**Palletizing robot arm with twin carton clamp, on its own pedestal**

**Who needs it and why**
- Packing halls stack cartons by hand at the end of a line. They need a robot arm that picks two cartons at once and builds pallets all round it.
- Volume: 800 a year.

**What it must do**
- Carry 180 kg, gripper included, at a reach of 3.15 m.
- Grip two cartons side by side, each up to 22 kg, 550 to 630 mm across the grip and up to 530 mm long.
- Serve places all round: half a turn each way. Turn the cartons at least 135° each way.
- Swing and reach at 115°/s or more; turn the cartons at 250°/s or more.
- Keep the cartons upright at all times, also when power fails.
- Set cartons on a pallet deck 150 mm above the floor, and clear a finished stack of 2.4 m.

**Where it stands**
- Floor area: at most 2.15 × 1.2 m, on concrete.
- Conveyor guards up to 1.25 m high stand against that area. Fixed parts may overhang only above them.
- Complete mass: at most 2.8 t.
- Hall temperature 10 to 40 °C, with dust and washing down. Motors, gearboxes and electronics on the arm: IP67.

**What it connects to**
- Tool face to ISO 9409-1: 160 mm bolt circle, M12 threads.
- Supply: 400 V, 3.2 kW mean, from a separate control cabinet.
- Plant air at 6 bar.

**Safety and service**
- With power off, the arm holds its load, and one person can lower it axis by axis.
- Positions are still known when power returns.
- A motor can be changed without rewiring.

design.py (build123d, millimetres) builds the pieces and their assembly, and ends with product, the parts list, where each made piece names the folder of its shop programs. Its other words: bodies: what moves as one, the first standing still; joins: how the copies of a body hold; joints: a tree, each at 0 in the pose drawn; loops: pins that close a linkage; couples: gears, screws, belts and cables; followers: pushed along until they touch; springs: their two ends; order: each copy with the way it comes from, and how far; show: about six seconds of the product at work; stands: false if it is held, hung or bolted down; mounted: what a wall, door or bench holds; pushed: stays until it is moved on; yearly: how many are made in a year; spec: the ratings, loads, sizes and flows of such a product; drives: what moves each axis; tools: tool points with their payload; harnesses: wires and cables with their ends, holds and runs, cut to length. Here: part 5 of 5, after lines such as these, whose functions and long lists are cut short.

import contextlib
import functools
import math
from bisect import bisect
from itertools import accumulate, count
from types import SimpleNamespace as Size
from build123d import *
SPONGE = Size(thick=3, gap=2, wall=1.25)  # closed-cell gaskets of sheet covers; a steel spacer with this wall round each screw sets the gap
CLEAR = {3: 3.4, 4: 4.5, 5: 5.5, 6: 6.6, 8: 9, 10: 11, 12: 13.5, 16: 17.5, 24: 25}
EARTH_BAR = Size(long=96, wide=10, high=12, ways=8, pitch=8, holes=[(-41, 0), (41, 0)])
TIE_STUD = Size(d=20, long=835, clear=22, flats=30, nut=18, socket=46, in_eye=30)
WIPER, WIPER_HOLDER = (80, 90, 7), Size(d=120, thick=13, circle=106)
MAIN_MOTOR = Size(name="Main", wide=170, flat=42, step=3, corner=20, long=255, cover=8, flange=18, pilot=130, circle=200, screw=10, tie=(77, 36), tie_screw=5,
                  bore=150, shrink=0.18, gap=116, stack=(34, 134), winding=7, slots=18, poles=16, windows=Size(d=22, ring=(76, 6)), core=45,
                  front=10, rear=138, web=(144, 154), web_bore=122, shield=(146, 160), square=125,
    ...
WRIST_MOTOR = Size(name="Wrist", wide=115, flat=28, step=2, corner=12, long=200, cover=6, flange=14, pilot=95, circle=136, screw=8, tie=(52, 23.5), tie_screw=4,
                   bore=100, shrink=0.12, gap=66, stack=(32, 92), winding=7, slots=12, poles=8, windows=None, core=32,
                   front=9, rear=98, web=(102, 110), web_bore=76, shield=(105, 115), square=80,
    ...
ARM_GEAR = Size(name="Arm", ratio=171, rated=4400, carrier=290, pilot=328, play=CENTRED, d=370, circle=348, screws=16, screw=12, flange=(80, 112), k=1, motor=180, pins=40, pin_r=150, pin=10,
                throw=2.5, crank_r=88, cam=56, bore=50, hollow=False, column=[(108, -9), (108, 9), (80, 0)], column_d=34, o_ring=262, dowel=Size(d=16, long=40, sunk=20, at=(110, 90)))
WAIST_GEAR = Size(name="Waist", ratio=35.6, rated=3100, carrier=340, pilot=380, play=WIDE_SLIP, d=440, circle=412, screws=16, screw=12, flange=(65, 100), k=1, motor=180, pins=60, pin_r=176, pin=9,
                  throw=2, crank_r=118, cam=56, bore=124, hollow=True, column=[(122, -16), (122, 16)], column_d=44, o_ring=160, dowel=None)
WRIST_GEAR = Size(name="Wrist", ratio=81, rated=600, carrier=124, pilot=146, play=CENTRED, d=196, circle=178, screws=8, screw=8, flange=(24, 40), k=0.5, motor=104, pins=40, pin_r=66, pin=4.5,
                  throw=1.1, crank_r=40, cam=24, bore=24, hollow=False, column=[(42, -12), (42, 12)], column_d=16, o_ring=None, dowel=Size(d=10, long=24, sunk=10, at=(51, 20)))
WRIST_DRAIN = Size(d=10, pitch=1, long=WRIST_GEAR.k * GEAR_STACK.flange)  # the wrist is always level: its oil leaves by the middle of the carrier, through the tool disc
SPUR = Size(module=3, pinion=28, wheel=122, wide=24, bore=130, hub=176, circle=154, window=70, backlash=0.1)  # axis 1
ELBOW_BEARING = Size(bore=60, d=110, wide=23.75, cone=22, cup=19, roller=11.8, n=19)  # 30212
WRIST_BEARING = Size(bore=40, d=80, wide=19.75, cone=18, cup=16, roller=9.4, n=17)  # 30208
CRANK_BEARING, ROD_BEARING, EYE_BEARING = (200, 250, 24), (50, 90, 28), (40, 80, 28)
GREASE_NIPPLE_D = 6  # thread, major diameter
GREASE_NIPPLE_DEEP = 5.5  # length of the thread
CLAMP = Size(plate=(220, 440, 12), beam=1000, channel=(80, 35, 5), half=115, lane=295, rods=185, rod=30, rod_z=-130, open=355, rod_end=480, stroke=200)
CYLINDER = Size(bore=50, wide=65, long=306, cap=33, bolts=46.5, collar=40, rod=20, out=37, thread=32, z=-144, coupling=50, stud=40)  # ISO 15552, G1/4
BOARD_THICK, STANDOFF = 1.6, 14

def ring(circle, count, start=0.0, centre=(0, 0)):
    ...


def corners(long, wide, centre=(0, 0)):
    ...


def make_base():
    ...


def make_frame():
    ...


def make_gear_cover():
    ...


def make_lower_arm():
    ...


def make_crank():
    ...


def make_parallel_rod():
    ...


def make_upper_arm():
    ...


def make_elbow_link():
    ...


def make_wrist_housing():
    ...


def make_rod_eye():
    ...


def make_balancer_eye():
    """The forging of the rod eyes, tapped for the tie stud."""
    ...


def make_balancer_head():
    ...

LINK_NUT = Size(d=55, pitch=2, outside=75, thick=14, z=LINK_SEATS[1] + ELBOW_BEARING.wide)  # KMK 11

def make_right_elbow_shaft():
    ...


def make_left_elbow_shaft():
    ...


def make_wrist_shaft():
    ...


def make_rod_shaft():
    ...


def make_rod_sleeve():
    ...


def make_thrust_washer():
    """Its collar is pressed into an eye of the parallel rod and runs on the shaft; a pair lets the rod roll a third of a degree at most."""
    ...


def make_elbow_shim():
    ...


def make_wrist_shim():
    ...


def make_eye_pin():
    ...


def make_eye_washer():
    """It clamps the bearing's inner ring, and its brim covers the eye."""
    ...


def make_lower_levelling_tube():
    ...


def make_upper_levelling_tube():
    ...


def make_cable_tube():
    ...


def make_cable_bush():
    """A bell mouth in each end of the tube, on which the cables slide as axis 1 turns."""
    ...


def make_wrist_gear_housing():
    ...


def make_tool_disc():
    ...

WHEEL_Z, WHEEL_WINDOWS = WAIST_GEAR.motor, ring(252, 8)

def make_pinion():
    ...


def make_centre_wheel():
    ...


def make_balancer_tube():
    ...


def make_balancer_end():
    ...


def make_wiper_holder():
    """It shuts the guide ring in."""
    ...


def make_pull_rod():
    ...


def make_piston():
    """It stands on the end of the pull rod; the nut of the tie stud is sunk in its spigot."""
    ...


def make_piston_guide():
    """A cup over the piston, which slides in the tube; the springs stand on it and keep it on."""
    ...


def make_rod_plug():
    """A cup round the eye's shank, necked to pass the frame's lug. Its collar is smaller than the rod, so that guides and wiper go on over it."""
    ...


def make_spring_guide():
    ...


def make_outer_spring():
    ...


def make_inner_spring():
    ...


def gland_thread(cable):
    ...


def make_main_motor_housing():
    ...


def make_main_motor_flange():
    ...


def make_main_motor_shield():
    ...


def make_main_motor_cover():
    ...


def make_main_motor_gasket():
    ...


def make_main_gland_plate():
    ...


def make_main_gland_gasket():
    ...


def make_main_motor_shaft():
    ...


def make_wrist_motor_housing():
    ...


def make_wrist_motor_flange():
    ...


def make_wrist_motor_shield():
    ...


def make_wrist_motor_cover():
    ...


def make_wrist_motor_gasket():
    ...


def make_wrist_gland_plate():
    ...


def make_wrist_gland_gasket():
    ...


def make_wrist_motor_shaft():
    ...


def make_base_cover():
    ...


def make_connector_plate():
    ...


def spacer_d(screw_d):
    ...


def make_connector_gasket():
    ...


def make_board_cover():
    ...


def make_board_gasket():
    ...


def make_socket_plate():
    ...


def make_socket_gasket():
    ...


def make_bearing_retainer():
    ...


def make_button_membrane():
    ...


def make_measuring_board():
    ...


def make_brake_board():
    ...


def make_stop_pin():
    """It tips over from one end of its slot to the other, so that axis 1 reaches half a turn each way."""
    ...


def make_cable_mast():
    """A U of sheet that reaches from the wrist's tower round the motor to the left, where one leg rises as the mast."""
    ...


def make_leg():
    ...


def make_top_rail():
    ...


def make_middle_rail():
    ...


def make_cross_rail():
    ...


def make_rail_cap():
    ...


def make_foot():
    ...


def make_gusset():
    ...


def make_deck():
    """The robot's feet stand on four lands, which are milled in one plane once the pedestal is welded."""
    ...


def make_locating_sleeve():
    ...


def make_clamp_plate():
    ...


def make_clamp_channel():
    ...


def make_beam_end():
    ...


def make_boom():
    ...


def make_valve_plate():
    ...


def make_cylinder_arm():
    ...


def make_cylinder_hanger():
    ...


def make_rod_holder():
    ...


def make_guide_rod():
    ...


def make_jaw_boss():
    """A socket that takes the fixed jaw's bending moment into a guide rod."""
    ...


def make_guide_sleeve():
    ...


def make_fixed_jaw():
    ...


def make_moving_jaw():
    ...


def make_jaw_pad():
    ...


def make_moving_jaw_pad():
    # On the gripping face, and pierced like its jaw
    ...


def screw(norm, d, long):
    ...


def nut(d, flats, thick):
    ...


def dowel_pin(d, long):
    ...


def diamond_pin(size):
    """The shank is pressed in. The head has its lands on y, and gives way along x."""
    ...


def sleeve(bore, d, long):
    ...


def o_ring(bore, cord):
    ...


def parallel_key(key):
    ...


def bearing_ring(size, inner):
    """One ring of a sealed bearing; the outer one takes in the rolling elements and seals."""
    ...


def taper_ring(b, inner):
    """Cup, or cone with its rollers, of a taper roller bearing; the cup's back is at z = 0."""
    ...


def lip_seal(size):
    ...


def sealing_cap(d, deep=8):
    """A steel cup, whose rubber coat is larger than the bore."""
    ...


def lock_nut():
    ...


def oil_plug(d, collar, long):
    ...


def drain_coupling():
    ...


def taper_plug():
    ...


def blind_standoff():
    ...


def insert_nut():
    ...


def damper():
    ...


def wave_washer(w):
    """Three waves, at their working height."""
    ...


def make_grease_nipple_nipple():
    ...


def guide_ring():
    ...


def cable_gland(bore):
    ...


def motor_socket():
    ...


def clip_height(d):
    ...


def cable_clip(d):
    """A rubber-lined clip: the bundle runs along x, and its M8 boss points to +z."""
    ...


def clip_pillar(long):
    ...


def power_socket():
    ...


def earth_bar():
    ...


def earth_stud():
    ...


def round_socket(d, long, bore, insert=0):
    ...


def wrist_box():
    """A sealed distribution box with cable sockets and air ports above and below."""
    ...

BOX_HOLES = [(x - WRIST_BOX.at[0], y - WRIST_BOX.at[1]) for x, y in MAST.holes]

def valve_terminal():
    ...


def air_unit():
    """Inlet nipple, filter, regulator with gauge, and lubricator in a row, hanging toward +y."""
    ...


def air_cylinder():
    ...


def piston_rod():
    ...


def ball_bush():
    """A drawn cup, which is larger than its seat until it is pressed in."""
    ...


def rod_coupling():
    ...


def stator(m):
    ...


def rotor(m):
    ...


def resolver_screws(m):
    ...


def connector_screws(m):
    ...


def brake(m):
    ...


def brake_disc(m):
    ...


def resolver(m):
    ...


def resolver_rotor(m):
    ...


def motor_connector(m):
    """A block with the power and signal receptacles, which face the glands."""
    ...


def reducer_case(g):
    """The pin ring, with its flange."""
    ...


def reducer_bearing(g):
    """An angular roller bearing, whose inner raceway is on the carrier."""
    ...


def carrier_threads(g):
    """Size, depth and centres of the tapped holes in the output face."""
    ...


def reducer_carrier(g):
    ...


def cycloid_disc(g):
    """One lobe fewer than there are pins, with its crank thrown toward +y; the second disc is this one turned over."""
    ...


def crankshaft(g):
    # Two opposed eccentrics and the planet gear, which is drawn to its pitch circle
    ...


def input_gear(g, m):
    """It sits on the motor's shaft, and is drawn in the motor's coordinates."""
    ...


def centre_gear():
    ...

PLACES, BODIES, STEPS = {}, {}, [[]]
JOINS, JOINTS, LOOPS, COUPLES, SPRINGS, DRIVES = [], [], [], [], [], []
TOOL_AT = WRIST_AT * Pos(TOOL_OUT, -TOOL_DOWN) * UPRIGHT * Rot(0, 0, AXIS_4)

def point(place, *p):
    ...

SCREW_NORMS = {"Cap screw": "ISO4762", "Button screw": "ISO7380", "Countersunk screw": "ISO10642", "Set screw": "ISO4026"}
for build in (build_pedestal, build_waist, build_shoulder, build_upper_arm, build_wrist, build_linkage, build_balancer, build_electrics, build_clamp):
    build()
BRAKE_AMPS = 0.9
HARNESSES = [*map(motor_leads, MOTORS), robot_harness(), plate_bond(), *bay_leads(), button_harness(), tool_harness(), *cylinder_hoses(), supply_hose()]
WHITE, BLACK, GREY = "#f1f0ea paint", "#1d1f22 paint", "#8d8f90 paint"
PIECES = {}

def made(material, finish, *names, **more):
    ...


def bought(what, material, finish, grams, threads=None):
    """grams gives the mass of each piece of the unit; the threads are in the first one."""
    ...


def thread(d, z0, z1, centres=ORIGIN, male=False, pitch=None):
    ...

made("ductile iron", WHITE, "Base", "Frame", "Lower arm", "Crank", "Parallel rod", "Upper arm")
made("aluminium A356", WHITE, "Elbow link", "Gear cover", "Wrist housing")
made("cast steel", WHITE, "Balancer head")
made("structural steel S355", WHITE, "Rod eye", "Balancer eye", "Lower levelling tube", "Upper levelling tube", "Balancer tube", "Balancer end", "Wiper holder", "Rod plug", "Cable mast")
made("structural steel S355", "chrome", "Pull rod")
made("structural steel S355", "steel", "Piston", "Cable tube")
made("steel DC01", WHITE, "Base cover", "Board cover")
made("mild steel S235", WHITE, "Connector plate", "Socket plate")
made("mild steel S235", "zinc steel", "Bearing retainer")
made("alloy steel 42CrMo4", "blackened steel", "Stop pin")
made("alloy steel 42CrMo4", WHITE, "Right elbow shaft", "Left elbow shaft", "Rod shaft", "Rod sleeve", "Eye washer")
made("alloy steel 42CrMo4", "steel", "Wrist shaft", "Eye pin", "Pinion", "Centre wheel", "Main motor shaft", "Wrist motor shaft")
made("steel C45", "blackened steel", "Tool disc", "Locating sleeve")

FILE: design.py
made("hardened shaft steel", "chrome", "Guide rod")
made("stainless spring steel 301", "steel", "Elbow shim", "Wrist shim")
made("spring steel", "blackened steel", "Outer spring", "Inner spring")
made("acetal (POM)", "white plastic", "Spring guide", "Piston guide", "Cable bush", "Thrust washer")
made("aluminium 6063-T6", WHITE, "Main motor housing", "Wrist motor housing")
made("aluminium 6061-T6", WHITE, "Wrist gear housing", "Main motor flange", "Wrist motor flange", "Main motor cover", "Wrist motor cover", "Main gland plate", "Wrist gland plate")
made("aluminium 6061-T6", "aluminium", "Main motor shield", "Wrist motor shield", "Clamp plate", "Clamp channel", "Beam end", "Valve plate", "Cylinder arm", "Rod holder", "Jaw boss", "Guide sleeve")
made("aluminium 6061-T6", BLACK, "Cylinder hanger", "Boom")
made("aluminium 6061-T6", GREY, "Fixed jaw", "Moving jaw")
made("mild steel S235", BLACK, "Foot", "Leg", "Top rail", "Middle rail", "Cross rail", "Rail cap", "Gusset", "Deck")
made("rubber NBR", "black rubber", "Button membrane", "Main motor gasket", "Wrist motor gasket", "Main gland gasket", "Wrist gland gasket")
made("foam", "black rubber", "Connector gasket", "Board gasket", "Socket gasket")  # closed-cell CR sponge
made("rubber NBR", "#12382c plastic", "Jaw pad", "Moving jaw pad")
made("FR4", "green", "Measuring board", "Brake board")

for gear_size, what, masses in ((WAIST_GEAR, "hollow cycloidal reducer, RV-320C class", (24000, 36000, 1000, 2200, 5200, 3800)),
                                (ARM_GEAR, "cycloidal reducer, RV-450E class", (18000, 30000, 900, 2400, 4400, 500)),
                                (WRIST_GEAR, "cycloidal reducer, RV-60N class", (3400, 3400, 70, 280, 480, 140))):
    parts = ("case", "carrier", "main bearing", "crankshaft", "disc", "centre gear" if gear_size.hollow else "input gear")
    bought(f"{what}, ratio {gear_size.ratio}, with its output seal", "steel", "steel", {f"{gear_size.name} reducer {part}": mass for part, mass in zip(parts, masses)})
    size, deep, centres = carrier_threads(gear_size)
    PIECES[f"{gear_size.name} reducer carrier"]["threads"] = thread(size, 0, deep, centres)
PIECES["Wrist reducer carrier"]["threads"] += thread(WRIST_DRAIN.d, 0, WRIST_DRAIN.long, pitch=WRIST_DRAIN.pitch)
PIECES["Waist reducer centre gear"]["threads"] = thread(8, WHEEL_Z, WHEEL_Z - 20, ring(SPUR.circle, 6))
for name in ("Waist reducer case", "Waist reducer carrier", "Arm reducer case"):
    PIECES[name]["finish"] = WHITE

for motor_size, masses in ((MAIN_MOTOR, (5550, 4550, 2700, 450, 160, 50, 90)), (WRIST_MOTOR, (2200, 1100, 850, 150, 70, 30, 50))):
    name, top = f"{motor_size.name} motor", motor_size.brake_top
    mass = dict(zip((f"{name} {part}" for part in ("stator", "rotor", "brake", "brake disc", "resolver", "resolver rotor", "connector")), masses))
    share = lambda *parts: {f"{name} {part}": mass[f"{name} {part}"] for part in parts}
    bought(f"frameless servo motor {motor_size.bore} mm, 400 V {motor_size.amps} A {motor_size.torque} Nm, with thermistor", "steel", "copper", share("stator", "rotor"))
    bought(f"spring-applied brake 24 V {BRAKE_AMPS} A, {motor_size.holds} Nm", "steel", "blackened steel", share("brake", "brake disc"),
           thread(3, top, top - 8, resolver_screws(motor_size) + connector_screws(motor_size)))
    bought(f"resolver {motor_size.resolver} mm, 7 V 4 kHz, ratio 0.286", "steel", "steel", share("resolver", "resolver rotor"))
    bought(f"motor connector block {motor_size.bore}, Mega-Fit 2x{2 * motor_size.per_phase} and Micro-Fit 2x5", "PA6", "black plastic", share("connector"))

for name, what, mass in (("Main motor front bearing", "ball bearing 6207-2RS", 290), ("Main motor rear bearing", "ball bearing 6206-2RS", 200),
                         ("Wrist motor front bearing", "ball bearing 6205-2RS", 130), ("Wrist motor rear bearing", "ball bearing 6004-2RS", 70),
                         ("Crank bearing", "ball bearing 61840-2RS C4", 2700), ("Rod bearing", "sealed spherical roller bearing BS2-2210-2RS C3", 700),
                         ("Eye bearing", "sealed spherical roller bearing BS2-2208-2RS C3", 570), ("Elbow bearing", "taper roller bearing 30212", 880),
                         ("Wrist bearing", "taper roller bearing 30208", 420)):
    outer_share = 0.4 if "taper" in what else 0.72
    bought(what, "steel", "steel", {f"{name} outer ring": round(outer_share * mass), f"{name} inner ring": round((1 - outer_share) * mass)})

for name in PLACES:
    kind, _, size = name.rpartition(" ")
    if kind in SCREW_NORMS:
        PIECES[name] = {"bought": f"{SCREW_NORMS[kind]} {size}", "finish": "zinc steel"}
    elif kind == "O-ring":
        PIECES[name] = {"bought": f"ORING {size}"}
    elif kind == "Shaft seal":
        bought(f"radial shaft seal DIN 3760 {size}", "rubber NBR", "black rubber", {name: int(size.split("x")[1]) // 2})
    elif kind == "Sealing cap":
        bought(f"sealing cap VK {size}x8", "rubber NBR", WHITE, {name: int(size) // 2})  # steel under 1 mm of rubber
    elif kind == "Key":
        bought(f"parallel key DIN 6885 {size}", "steel", "steel", {name: round(math.prod(map(int, size.split("x"))) / 140)})
    elif kind == "Cable gland":
        bought(f"cable gland M{gland_thread(float(size))} x 1.5, closed to {size} mm", "brass", "nickel", {name: 25}, thread(gland_thread(float(size)), 0, -8, male=True, pitch=1.5))
    elif kind == "Dowel pin":
        bought(f"hardened dowel pin ISO 8734 {size}", "steel", "steel", {name: round(int(size[:2]) ** 2 * int(size[3:]) / 162)})
    elif kind == "Diamond pin":
        bought(f"hardened diamond locating pin {size}, shank m6", "steel", "steel", {name: round(int(size[:2]) ** 2 * int(size[3:]) / 205)})
    elif kind == "Gasket spacer":
        bought(f"spacer ring for {size}, {SPONGE.gap} long", "steel", "zinc steel", {name: 0.5})
    elif kind == "Clip pillar":
        bought(f"hexagon pillar M8 x {size}, two male ends", "steel", "zinc steel", {name: int(size) + 9}, thread(8, 0, -12, male=True) + thread(8, int(size), int(size) + 10, male=True))
    elif kind == "Cable clip":
        bought(f"rubber-lined pipe clip {size} mm with M8 boss", "steel", "zinc steel", {name: 60}, thread(8, clip_height(int(size)), int(size) / 2 + 3))

PIECES.update({"Washer M24": {"bought": "ISO7089 M24"}, "Coupling nut": {"bought": "ISO10511 M16x1.5"}, "Tie nut": {"bought": f"ISO4032 M{TIE_STUD.d}"},
               "Cap screw M16x140": {"bought": "ISO4762 M16x140 12.9", "finish": "blackened steel"},
               "Cap screw M10x25": {"bought": "ISO4762 M10x25 12.9", "finish": "zinc flake steel"},
               "Cap screw M10x20": {"bought": "ISO4762 M10x20 12.9 with thread lock", "finish": "zinc flake steel"}})
bought(f"self-clinching standoff M3 x {STANDOFF}, blind", "steel", "zinc steel", {"Standoff": 1}, thread(3, STANDOFF, STANDOFF - 8))
bought("wave spring washer for bearing 6206, 61.6 x 52.3 x 0.7, 120 N", "spring steel", "blackened steel", {"Main motor wave washer": 4.6})
bought("wave spring washer for bearing 6004, 41.6 x 35 x 0.5, 75 N", "spring steel", "blackened steel", {"Wrist motor wave washer": 1.6})
bought("grease nipple M6, DIN 71412 A, straight", "steel", "zinc steel", {"Grease nipple": 3.1}, thread(GREASE_NIPPLE_D, -GREASE_NIPPLE_DEEP, 0, male=True))
bought("earth screw M8 x 12 with captive toothed lock washer", "steel", "zinc steel", {"Bonding screw": 11}, thread(8, 0, -12, male=True))
bought("taper screw plug DIN 906 M14 x 1.5", "steel", "zinc steel", {"Drain plug": 9}, thread(14, 0, -10, male=True, pitch=1.5))
bought("socket cap screw M24 x 80, class 8.8", "steel", "blackened steel", {"Base bolt": 480}, thread(24, -20, -80, male=True))
bought("countersunk socket screw M16 x 120, class 10.9", "steel", WHITE, {"Eye screw": 200}, thread(16, -76, -120, male=True))
bought("countersunk socket screw M16 x 50, class 10.9", "steel", WHITE, {"Short eye screw": 90}, thread(16, -9, -50, male=True))
bought("earth screw M6 x 10 with captive toothed lock washer", "steel", "zinc steel", {"Earth screw": 5}, thread(6, 0, -10, male=True))
bought("earth screw M4 x 6 with captive toothed lock washer", "steel", "zinc steel", {"Motor earth screw": 2}, thread(4, 0, -6, male=True))
bought("earth weld stud M6 x 12 with serrated flange nut", "steel", "steel", {"Earth stud": 6})
bought(f"earth bar, {EARTH_BAR.ways} screw terminals to 10 mm2", "brass", "brass", {"Earth bar": 85})
bought(f"stud DIN 976 M{TIE_STUD.d} x {TIE_STUD.long}, class 8.8", "steel", "blackened steel", {"Tie stud": 1730}, thread(TIE_STUD.d, 0, TIE_STUD.long, male=True))
bought("sealed linear ball bush KH 3050 PP", "steel", "steel", {"Ball bush": 95})
bought("shaft end washer 8.4 x 36 x 4", "steel", "blackened steel", {"Pinion washer": 30})
bought("large washer DIN 9021 M12", "steel", "zinc steel", {"Stop washer": 22})
bought("lock nut KMK 11 with locking insert", "steel", "steel", {"Lock nut": 200}, thread(LINK_NUT.d, 0, LINK_NUT.thick, pitch=LINK_NUT.pitch))
bought("magnetic screw plug M20 x 1.5 with seal", "steel", "zinc steel", {"Oil plug M20": 45}, thread(20, 0, -12, male=True, pitch=1.5))
bought("self-closing oil drain coupling M20 x 1.5 with seal and dust cap", "steel", "blackened steel", {"Drain coupling": 120}, thread(20, 0, -12, male=True, pitch=1.5))
bought("magnetic screw plug M10 x 1 with seal", "steel", "zinc steel", {"Oil plug M10": 8}, thread(10, 0, -8, male=True, pitch=1))
bought("polyurethane buffer 64 x 40 x 30, 92 Shore A, on a steel plate", "rubber", "black rubber", {"Damper": 180})
bought("slit guide ring 80 x 85 x 25, glass-filled acetal, greased", "acetal (POM)", "black plastic", {"Guide ring": 25})
bought("rod wiper 80 x 90 x 7 in a steel case", "rubber NBR", "black rubber", {"Wiper": 20})
bought("heavy-duty bulkhead socket 24 B, 46 contacts and two leading earth contacts bonded to its shell, 500 V 16 A, potted at the back", "aluminium", GREY, {"Power socket": 320})
bought("M12 panel socket, 12 pins, IP67", "brass", "nickel", {"Motor socket": 22}, thread(16, 0, -10, male=True, pitch=1.5))
bought("M23 panel socket, 12 pins, IP67", "brass", "nickel", {"Signal socket": 70}, thread(20, 0, -16, male=True, pitch=1.5))
bought("push-in bulkhead union for 8 mm hose", "brass", "nickel", {"Air bulkhead": 60}, thread(20, 0, -16, male=True, pitch=1.5))
bought("panel nut M20 x 1.5", "brass", "nickel", {"Panel nut": 8}, thread(20, 0, 4, pitch=1.5))
bought("panel nut M16 x 1.5", "brass", "nickel", {"Small panel nut": 2.8}, thread(16, 0, 3, pitch=1.5))
bought("distribution box 24 V with air ports, IP67", "aluminium", "#c4d8e0 paint", {"Wrist box": 1100}, thread(8, 0, -14, BOX_HOLES))
bought("valve terminal with two bistable 5/2 solenoid valves 24 V 2 W, an inlet check valve and a pressure switch in each closing line", "aluminium", "aluminium", {"Valve terminal": 750})
bought("filter, regulator and lubricator G1/2, 10 bar, with a coupling nipple for the plant's air", "aluminium", "dark grey paint", {"Air unit": 1400})
bought(f"air cylinder ISO 15552, {CYLINDER.bore} x {CLAMP.stroke}", "aluminium", "aluminium", {"Air cylinder": 1900, "Piston rod": 800},
       [t for z0, z1 in ((0, -16), (-CYLINDER.long, 16 - CYLINDER.long)) for t in thread(8, z0, z1, corners(CYLINDER.bolts, CYLINDER.bolts))])
PIECES["Piston rod"].update(finish="chrome", threads=thread(16, CYLINDER.out, CYLINDER.out + CYLINDER.thread, male=True, pitch=1.5))
bought("self-aligning rod coupling M16 x 1.5", "steel", "zinc steel", {"Rod coupling": 380},
       thread(16, 0, CYLINDER.thread + 2, pitch=1.5) + thread(16, CYLINDER.coupling, CYLINDER.coupling + CYLINDER.stud, male=True, pitch=1.5))


def placed(name, shape):
    return [place * shape for place in PLACES[name]]


if __name__ == "__main__":
    assembly = Compound(children=[
        *placed("Foot", make_foot()),  # Foot
        *placed("Leg", make_leg()),  # Leg
        *placed("Middle rail", make_middle_rail()),  # Middle rail
        *placed("Top rail", make_top_rail()),  # Top rail
        *placed("Rail cap", make_rail_cap()),  # Rail cap
        *placed("Gusset", make_gusset()),  # Gusset
        *placed("Cross rail", make_cross_rail()),  # Cross rail
        *placed("Deck", make_deck()),  # Deck
        *placed("Locating sleeve", make_locating_sleeve()),  # Locating sleeve
        *placed("Air unit", air_unit()),  # Air unit
        *placed("Cap screw M6x12", screw("ISO4762", 6, 12)),  # Cap screw M6x12
        *placed("Frame", make_frame()),  # Frame
        *placed("O-ring 380x3", o_ring(380, 3)),  # O-ring 380x3
        *placed("Waist reducer case", reducer_case(WAIST_GEAR)),  # Waist reducer case
        *placed("Waist reducer carrier", reducer_carrier(WAIST_GEAR)),  # Waist reducer carrier
        *placed("Waist reducer main bearing", reducer_bearing(WAIST_GEAR)),  # Waist reducer main bearing
        *placed("Waist reducer crankshaft", crankshaft(WAIST_GEAR)),  # Waist reducer crankshaft
        *placed("Waist reducer disc", cycloid_disc(WAIST_GEAR)),  # Waist reducer disc
        *placed("Waist reducer centre gear", centre_gear()),  # Waist reducer centre gear
        *placed("Centre wheel", make_centre_wheel()),  # Centre wheel
        *placed("Cap screw M8x40", screw("ISO4762", 8, 40)),  # Cap screw M8x40
        *placed("Cap screw M12x60", screw("ISO4762", 12, 60)),  # Cap screw M12x60
        *placed("O-ring 160x3", o_ring(160, 3)),  # O-ring 160x3
        *placed("Base", make_base()),  # Base
        *placed("Cap screw M16x70", screw("ISO4762", 16, 70)),  # Cap screw M16x70
        *placed("O-ring 110x2", o_ring(110, 2)),  # O-ring 110x2
        *placed("Cable tube", make_cable_tube()),  # Cable tube
        *placed("Cable bush", make_cable_bush()),  # Cable bush
        *placed("Cap screw M6x20", screw("ISO4762", 6, 20)),  # Cap screw M6x20
        *placed("Shaft seal 110x130x12", lip_seal((110, 130, 12))),  # Shaft seal 110x130x12
        *placed("Clip pillar 10", clip_pillar(10)),  # Clip pillar 10
        *placed("Cable clip 30", cable_clip(30)),  # Cable clip 30
        *placed("Washer M24", sleeve(25, 44, 4)),  # Washer M24
        *placed("Base bolt", screw("ISO4762", 24, 80)),  # Base bolt
        *placed("Stop pin", make_stop_pin()),  # Stop pin
        *placed("Cap screw M16x100", screw("ISO4762", 16, 100)),  # Cap screw M16x100
        *placed("O-ring 130x2", o_ring(130, 2)),  # O-ring 130x2
        *placed("Main motor housing", make_main_motor_housing()),  # Main motor housing
        *placed("Main motor stator", stator(MAIN_MOTOR)),  # Main motor stator
        *placed("Main motor shield", make_main_motor_shield()),  # Main motor shield
        *placed("Cap screw M5x16", screw("ISO4762", 5, 16)),  # Cap screw M5x16
        *placed("Main motor wave washer", wave_washer(MAIN_MOTOR.wave)),  # Main motor wave washer
        *placed("Main motor shaft", make_main_motor_shaft()),  # Main motor shaft
        *placed("Main motor rotor", rotor(MAIN_MOTOR)),  # Main motor rotor
        *placed("Main motor front bearing outer ring", bearing_ring(MAIN_MOTOR.bearings[0], False)),  # Main motor front bearing outer ring
        *placed("Main motor front bearing inner ring", bearing_ring(MAIN_MOTOR.bearings[0], True)),  # Main motor front bearing inner ring
        *placed("Main motor rear bearing outer ring", bearing_ring(MAIN_MOTOR.bearings[1], False)),  # Main motor rear bearing outer ring
        *placed("Main motor rear bearing inner ring", bearing_ring(MAIN_MOTOR.bearings[1], True)),  # Main motor rear bearing inner ring
        *placed("Key 8x7x25", parallel_key((8, 7, 25))),  # Key 8x7x25
        *placed("O-ring 150x2", o_ring(150, 2)),  # O-ring 150x2
        *placed("Main motor flange", make_main_motor_flange()),  # Main motor flange
        *placed("Cap screw M5x20", screw("ISO4762", 5, 20)),  # Cap screw M5x20
        *placed("Shaft seal 35x52x7", lip_seal((35, 52, 7))),  # Shaft seal 35x52x7
        *placed("Main motor brake", brake(MAIN_MOTOR)),  # Main motor brake
        *placed("Main motor brake disc", brake_disc(MAIN_MOTOR)),  # Main motor brake disc
        *placed("Cap screw M5x35", screw("ISO4762", 5, 35)),  # Cap screw M5x35
        *placed("Main motor resolver", resolver(MAIN_MOTOR)),  # Main motor resolver
        *placed("Main motor resolver rotor", resolver_rotor(MAIN_MOTOR)),  # Main motor resolver rotor
        *placed("Motor earth screw", screw("ISO4762", 4, 6)),  # Motor earth screw
        *placed("Main motor connector", motor_connector(MAIN_MOTOR)),  # Main motor connector
        *placed("Cap screw M3x8", screw("ISO4762", 3, 8)),  # Cap screw M3x8
        *placed("Pinion", make_pinion()),  # Pinion
        *placed("Pinion washer", sleeve(8.4, 36, 4)),  # Pinion washer
        *placed("Cap screw M8x70", screw("ISO4762", 8, 70)),  # Cap screw M8x70
        *placed("Cap screw M10x30", screw("ISO4762", 10, 30)),  # Cap screw M10x30
        *placed("Oil plug M20", oil_plug(20, 26, 12)),  # Oil plug M20
        *placed("Drain coupling", drain_coupling()),  # Drain coupling
        *placed("Drain plug", taper_plug()),  # Drain plug
        *placed("Clip pillar 80", clip_pillar(80)),  # Clip pillar 80
        *placed("Cable clip 18", cable_clip(18)),  # Cable clip 18
        *placed("Cable clip 24", cable_clip(24)),  # Cable clip 24
        *placed("Lower arm", make_lower_arm()),  # Lower arm
        *placed("Cable clip 20", cable_clip(20)),  # Cable clip 20
        *placed("Cap screw M8x90", screw("ISO4762", 8, 90)),  # Cap screw M8x90
        *placed("Crank", make_crank()),  # Crank
        *placed("Crank bearing outer ring", bearing_ring(CRANK_BEARING, False)),  # Crank bearing outer ring
        *placed("Crank bearing inner ring", bearing_ring(CRANK_BEARING, True)),  # Crank bearing inner ring
        *placed("Bearing retainer", make_bearing_retainer()),  # Bearing retainer
        *placed("Cap screw M6x16", screw("ISO4762", 6, 16)),  # Cap screw M6x16
        *placed("Damper", damper()),  # Damper
        *placed("Parallel rod", make_parallel_rod()),  # Parallel rod
        *placed("Rod bearing outer ring", bearing_ring(ROD_BEARING, False)),  # Rod bearing outer ring
        *placed("Rod bearing inner ring", bearing_ring(ROD_BEARING, True)),  # Rod bearing inner ring
        *placed("Thrust washer", make_thrust_washer()),  # Thrust washer
        *placed("Rod shaft", make_rod_shaft()),  # Rod shaft
        *placed("Rod sleeve", make_rod_sleeve()),  # Rod sleeve
        *placed("Cap screw M12x40", screw("ISO4762", 12, 40)),  # Cap screw M12x40
        *placed("O-ring 328x2", o_ring(328, 2)),  # O-ring 328x2
        *placed("Diamond pin 16x40", diamond_pin(ARM_GEAR.dowel)),  # Diamond pin 16x40
        *placed("Arm reducer case", reducer_case(ARM_GEAR)),  # Arm reducer case
        *placed("Arm reducer carrier", reducer_carrier(ARM_GEAR)),  # Arm reducer carrier
        *placed("Arm reducer main bearing", reducer_bearing(ARM_GEAR)),  # Arm reducer main bearing
        *placed("Arm reducer crankshaft", crankshaft(ARM_GEAR)),  # Arm reducer crankshaft
        *placed("Arm reducer disc", cycloid_disc(ARM_GEAR)),  # Arm reducer disc
        *placed("O-ring 262x3", o_ring(262, 3)),  # O-ring 262x3
        *placed("Cap screw M12x55", screw("ISO4762", 12, 55)),  # Cap screw M12x55
        *placed("O-ring 130x3", o_ring(130, 3)),  # O-ring 130x3
        *placed("Cap screw M16x140", screw("ISO4762", 16, 140)),  # Cap screw M16x140
        *placed("Cap screw M16x60", screw("ISO4762", 16, 60)),  # Cap screw M16x60
        *placed("O-ring 374x3", o_ring(374, 3)),  # O-ring 374x3
        *placed("Gear cover", make_gear_cover()),  # Gear cover
        *placed("Cap screw M12x30", screw("ISO4762", 12, 30)),  # Cap screw M12x30
        *placed("Arm reducer input gear", input_gear(ARM_GEAR, MAIN_MOTOR)),  # Arm reducer input gear
        *placed("Cap screw M8x35", screw("ISO4762", 8, 35)),  # Cap screw M8x35
        *placed("Upper arm", make_upper_arm()),  # Upper arm
        *placed("Cap screw M8x55", screw("ISO4762", 8, 55)),  # Cap screw M8x55
        *placed("Cap screw M8x45", screw("ISO4762", 8, 45)),  # Cap screw M8x45
        *placed("Grease nipple", make_grease_nipple_nipple()),  # Grease nipple
        *placed("Elbow bearing outer ring", taper_ring(ELBOW_BEARING, False)),  # Elbow bearing outer ring
        *placed("Elbow bearing inner ring", taper_ring(ELBOW_BEARING, True)),  # Elbow bearing inner ring
        *placed("Shaft seal 75x110x10", lip_seal((75, 110, 10))),  # Shaft seal 75x110x10
        *placed("Wrist bearing outer ring", taper_ring(WRIST_BEARING, False)),  # Wrist bearing outer ring
        *placed("Wrist bearing inner ring", taper_ring(WRIST_BEARING, True)),  # Wrist bearing inner ring
        *placed("Shaft seal 50x80x8", lip_seal((50, 80, 8))),  # Shaft seal 50x80x8
        *placed("Right elbow shaft", make_right_elbow_shaft()),  # Right elbow shaft
        *placed("Elbow shim", make_elbow_shim()),  # Elbow shim
        *placed("Cap screw M10x25", screw("ISO4762", 10, 25)),  # Cap screw M10x25
        *placed("Sealing cap 100", sealing_cap(100)),  # Sealing cap 100
        *placed("Left elbow shaft", make_left_elbow_shaft()),  # Left elbow shaft
        *placed("Wrist housing", make_wrist_housing()),  # Wrist housing
        *placed("Wrist gear housing", make_wrist_gear_housing()),  # Wrist gear housing
        *placed("O-ring 146x2", o_ring(146, 2)),  # O-ring 146x2
        *placed("Wrist reducer case", reducer_case(WRIST_GEAR)),  # Wrist reducer case
        *placed("Wrist reducer carrier", reducer_carrier(WRIST_GEAR)),  # Wrist reducer carrier
        *placed("Wrist reducer main bearing", reducer_bearing(WRIST_GEAR)),  # Wrist reducer main bearing
        *placed("Wrist reducer crankshaft", crankshaft(WRIST_GEAR)),  # Wrist reducer crankshaft
        *placed("Wrist reducer disc", cycloid_disc(WRIST_GEAR)),  # Wrist reducer disc
        *placed("Tool disc", make_tool_disc()),  # Tool disc
        *placed("Diamond pin 10x24", diamond_pin(WRIST_GEAR.dowel)),  # Diamond pin 10x24
        *placed("Dowel pin 10x24", dowel_pin(10, 24)),  # Dowel pin 10x24
        *placed("Cap screw M10x20", screw("ISO4762", 10, 20)),  # Cap screw M10x20
        *placed("Oil plug M10", oil_plug(10, 14, 8)),  # Oil plug M10
        *placed("O-ring 95x2", o_ring(95, 2)),  # O-ring 95x2
        *placed("Wrist motor housing", make_wrist_motor_housing()),  # Wrist motor housing
        *placed("Wrist motor stator", stator(WRIST_MOTOR)),  # Wrist motor stator
        *placed("Wrist motor shield", make_wrist_motor_shield()),  # Wrist motor shield
        *placed("Cap screw M4x12", screw("ISO4762", 4, 12)),  # Cap screw M4x12
        *placed("Wrist motor wave washer", wave_washer(WRIST_MOTOR.wave)),  # Wrist motor wave washer
        *placed("Wrist motor shaft", make_wrist_motor_shaft()),  # Wrist motor shaft
        *placed("Wrist motor rotor", rotor(WRIST_MOTOR)),  # Wrist motor rotor
        *placed("Wrist motor front bearing outer ring", bearing_ring(WRIST_MOTOR.bearings[0], False)),  # Wrist motor front bearing outer ring
        *placed("Wrist motor front bearing inner ring", bearing_ring(WRIST_MOTOR.bearings[0], True)),  # Wrist motor front bearing inner ring
        *placed("Wrist motor rear bearing outer ring", bearing_ring(WRIST_MOTOR.bearings[1], False)),  # Wrist motor rear bearing outer ring
        *placed("Wrist motor rear bearing inner ring", bearing_ring(WRIST_MOTOR.bearings[1], True)),  # Wrist motor rear bearing inner ring
        *placed("Key 6x6x18", parallel_key((6, 6, 18))),  # Key 6x6x18
        *placed("O-ring 100x2", o_ring(100, 2)),  # O-ring 100x2
        *placed("Wrist motor flange", make_wrist_motor_flange()),  # Wrist motor flange
        *placed("Cap screw M4x20", screw("ISO4762", 4, 20)),  # Cap screw M4x20
        *placed("Shaft seal 25x40x7", lip_seal((25, 40, 7))),  # Shaft seal 25x40x7
        *placed("Wrist motor brake", brake(WRIST_MOTOR)),  # Wrist motor brake
        *placed("Wrist motor brake disc", brake_disc(WRIST_MOTOR)),  # Wrist motor brake disc
        *placed("Cap screw M4x35", screw("ISO4762", 4, 35)),  # Cap screw M4x35
        *placed("Wrist motor resolver", resolver(WRIST_MOTOR)),  # Wrist motor resolver
        *placed("Wrist motor resolver rotor", resolver_rotor(WRIST_MOTOR)),  # Wrist motor resolver rotor
        *placed("Wrist motor connector", motor_connector(WRIST_MOTOR)),  # Wrist motor connector
        *placed("Wrist reducer input gear", input_gear(WRIST_GEAR, WRIST_MOTOR)),  # Wrist reducer input gear
        *placed("Cap screw M6x25", screw("ISO4762", 6, 25)),  # Cap screw M6x25
        *placed("Cap screw M8x25", screw("ISO4762", 8, 25)),  # Cap screw M8x25
        *placed("Wrist shaft", make_wrist_shaft()),  # Wrist shaft
        *placed("Wrist shim", make_wrist_shim()),  # Wrist shim
        *placed("Set screw M8x12", screw("ISO4026", 8, 12)),  # Set screw M8x12
        *placed("Sealing cap 90", sealing_cap(90)),  # Sealing cap 90
        *placed("Eye pin", make_eye_pin()),  # Eye pin
        *placed("Upper levelling tube", make_upper_levelling_tube()),  # Upper levelling tube
        *placed("Rod eye", make_rod_eye()),  # Rod eye
        *placed("Eye bearing outer ring", bearing_ring(EYE_BEARING, False)),  # Eye bearing outer ring
        *placed("Eye bearing inner ring", bearing_ring(EYE_BEARING, True)),  # Eye bearing inner ring
        *placed("Elbow link", make_elbow_link()),  # Elbow link
        *placed("Lock nut", lock_nut()),  # Lock nut
        *placed("Sealing cap 110", sealing_cap(110)),  # Sealing cap 110
        *placed("Lower levelling tube", make_lower_levelling_tube()),  # Lower levelling tube
        *placed("Eye washer", make_eye_washer()),  # Eye washer
        *placed("Eye screw", screw("ISO10642", 16, 120)),  # Eye screw
        *placed("Pull rod", make_pull_rod()),  # Pull rod
        *placed("Piston", make_piston()),  # Piston
        *placed("Piston guide", make_piston_guide()),  # Piston guide
        *placed("Inner spring", make_inner_spring()),  # Inner spring
        *placed("Outer spring", make_outer_spring()),  # Outer spring
        *placed("Spring guide", make_spring_guide()),  # Spring guide
        *placed("Balancer end", make_balancer_end()),  # Balancer end
        *placed("Balancer tube", make_balancer_tube()),  # Balancer tube
        *placed("Balancer head", make_balancer_head()),  # Balancer head
        *placed("Button screw M10x12", screw("ISO7380", 10, 12)),  # Button screw M10x12
        *placed("Guide ring", guide_ring()),  # Guide ring
        *placed("Wiper holder", make_wiper_holder()),  # Wiper holder
        *placed("Wiper", lip_seal(WIPER)),  # Wiper
        *placed("Rod plug", make_rod_plug()),  # Rod plug
        *placed("Tie stud", sleeve(0, TIE_STUD.d, TIE_STUD.long)),  # Tie stud
        *placed("Tie nut", nut(TIE_STUD.d, TIE_STUD.flats, TIE_STUD.nut)),  # Tie nut
        *placed("Balancer eye", make_balancer_eye()),  # Balancer eye
        *placed("Short eye screw", screw("ISO10642", 16, 50)),  # Short eye screw
        *placed("Cable mast", make_cable_mast()),  # Cable mast
        *placed("Wrist box", wrist_box()),  # Wrist box
        *placed("Cap screw M8x16", screw("ISO4762", 8, 16)),  # Cap screw M8x16
        *placed("Cap screw M8x20", screw("ISO4762", 8, 20)),  # Cap screw M8x20
        *placed("Earth screw", screw("ISO4762", 6, 10)),  # Earth screw
        *placed("Bonding screw", screw("ISO4762", 8, 12)),  # Bonding screw
        *placed("Connector gasket", make_connector_gasket()),  # Connector gasket
        *placed("Gasket spacer M6", sleeve(CLEAR[6], spacer_d(6), SPONGE.gap)),  # Gasket spacer M6
        *placed("Gasket spacer M5", sleeve(CLEAR[5], spacer_d(5), SPONGE.gap)),  # Gasket spacer M5
        *placed("Earth bar", earth_bar()),  # Earth bar
        *placed("Earth stud", earth_stud()),  # Earth stud
        *placed("Connector plate", make_connector_plate()),  # Connector plate
        *placed("Power socket", power_socket()),  # Power socket
        *placed("Cap screw M4x8", screw("ISO4762", 4, 8)),  # Cap screw M4x8
        *placed("Signal socket", round_socket(23, 24, 19, 16)),  # Signal socket
        *placed("Air bulkhead", round_socket(16, 16, 8)),  # Air bulkhead
        *placed("Panel nut", nut(20, 24, 4)),  # Panel nut
        *placed("Socket gasket", make_socket_gasket()),  # Socket gasket
        *placed("Socket plate", make_socket_plate()),  # Socket plate
        *placed("Motor socket", motor_socket()),  # Motor socket
        *placed("Small panel nut", nut(16, 19, 3)),  # Small panel nut
        *placed("Board gasket", make_board_gasket()),  # Board gasket
        *placed("Board cover", make_board_cover()),  # Board cover
        *placed("Standoff", blind_standoff()),  # Standoff
        *placed("Measuring board", make_measuring_board()),  # Measuring board
        *placed("Brake board", make_brake_board()),  # Brake board
        *placed("Button membrane", make_button_membrane()),  # Button membrane
        *placed("Button screw M5x16", screw("ISO7380", 5, 16)),  # Button screw M5x16
        *placed("Base cover", make_base_cover()),  # Base cover
        *placed("Button screw M6x16", screw("ISO7380", 6, 16)),  # Button screw M6x16
        *placed("Main gland gasket", make_main_gland_gasket()),  # Main gland gasket
        *placed("Main gland plate", make_main_gland_plate()),  # Main gland plate
        *placed("Cable gland 10.6", cable_gland(10.6)),  # Cable gland 10.6
        *placed("Cable gland 7.3", cable_gland(7.3)),  # Cable gland 7.3
        *placed("Cap screw M4x16", screw("ISO4762", 4, 16)),  # Cap screw M4x16
        *placed("Main motor gasket", make_main_motor_gasket()),  # Main motor gasket
        *placed("Main motor cover", make_main_motor_cover()),  # Main motor cover
        *placed("Countersunk screw M5x20", screw("ISO10642", 5, 20)),  # Countersunk screw M5x20
        *placed("Wrist gland gasket", make_wrist_gland_gasket()),  # Wrist gland gasket
        *placed("Wrist gland plate", make_wrist_gland_plate()),  # Wrist gland plate
        *placed("Cable gland 8.5", cable_gland(8.5)),  # Cable gland 8.5
        *placed("Cap screw M3x16", screw("ISO4762", 3, 16)),  # Cap screw M3x16
        *placed("Wrist motor gasket", make_wrist_motor_gasket()),  # Wrist motor gasket
        *placed("Wrist motor cover", make_wrist_motor_cover()),  # Wrist motor cover
        *placed("Countersunk screw M4x16", screw("ISO10642", 4, 16)),  # Countersunk screw M4x16
        *placed("Clamp plate", make_clamp_plate()),  # Clamp plate
        *placed("Clamp channel", make_clamp_channel()),  # Clamp channel
        *placed("Beam end", make_beam_end()),  # Beam end
        *placed("Cylinder arm", make_cylinder_arm()),  # Cylinder arm
        *placed("Rod holder", make_rod_holder()),  # Rod holder
        *placed("Valve plate", make_valve_plate()),  # Valve plate
        *placed("Boom", make_boom()),  # Boom
        *placed("Cap screw M8x12", screw("ISO4762", 8, 12)),  # Cap screw M8x12
        *placed("Valve terminal", valve_terminal()),  # Valve terminal
        *placed("Air cylinder", air_cylinder()),  # Air cylinder
        *placed("Piston rod", piston_rod()),  # Piston rod
        *placed("Cylinder hanger", make_cylinder_hanger()),  # Cylinder hanger
        *placed("Rod coupling", rod_coupling()),  # Rod coupling
        *placed("Moving jaw", make_moving_jaw()),  # Moving jaw
        *placed("Guide sleeve", make_guide_sleeve()),  # Guide sleeve
        *placed("Ball bush", ball_bush()),  # Ball bush
        *placed("Moving jaw pad", make_moving_jaw_pad()),  # Moving jaw pad
        *placed("Coupling nut", insert_nut()),  # Coupling nut
        *placed("Guide rod", make_guide_rod()),  # Guide rod
        *placed("Jaw boss", make_jaw_boss()),  # Jaw boss
        *placed("Stop washer", sleeve(13, 37, 3)),  # Stop washer
        *placed("Cap screw M12x25", screw("ISO4762", 12, 25)),  # Cap screw M12x25
        *placed("Fixed jaw", make_fixed_jaw()),  # Fixed jaw
        *placed("Jaw pad", make_jaw_pad()),  # Jaw pad
    ])

product = {
    "name": "Four-axis palletizing robot, 180 kg at 3.15 m",
    "yearly": 800,
    "pieces": PIECES,
    "bodies": BODIES,
    "joins": JOINS,
    "joints": JOINTS,
    "loops": LOOPS,
    "couples": COUPLES,
    # Once it is pushed past upright, the stop pin falls on to the end of its slot
    "followers": [{"joint": "stop pin", "between": ["Stop pin-1", "Frame-1"], "pushed": True}],
    "springs": SPRINGS,
    # Within FOLD, weight and payload ask 3.0 kNm of axis 3 and, less the balancer's pull, 4.0 kNm of axis 2
    "drives": DRIVES,
    "tools": [{"on": "Tool disc-1", "at": point(TOOL_AT), "payload_kg": 180}],  # the clamp's own mass is part of this rating
    "harnesses": HARNESSES,
    "order": STEPS[0],
    "show": [{"move": {"axis 2": 8, "axis 3": 13}, "seconds": 0.8},
             {"move": {"jaw 1": 150, "jaw 2": 150}, "seconds": 0.5},
             {"move": {"axis 2": -22, "axis 3": -20}, "seconds": 0.9},
             {"move": {"axis 1": 130, "axis 4": -90}, "seconds": 1.4},
             {"move": {"axis 2": 30, "axis 3": 22}, "seconds": 1.0},
             {"move": {"jaw 1": 0, "jaw 2": 0}, "seconds": 0.5},
             {"move": {"axis 2": 0, "axis 3": 0}, "seconds": 0.7},
             {"move": {"axis 1": 0, "axis 4": 0}, "seconds": 1.2}],
    "stands": False,
    "mounted": [f"Foot-{k + 1}" for k in range(4)],
    "spec": {"grams": 1760000 + 860000 + 80000,
             "ip": 67,  # for motors, gearboxes and board bay; base and balancer drain through their open ends
             "volts": 400, "watts": 3200, "mates": [["Tool disc-1", "PCD 160"]]},
}
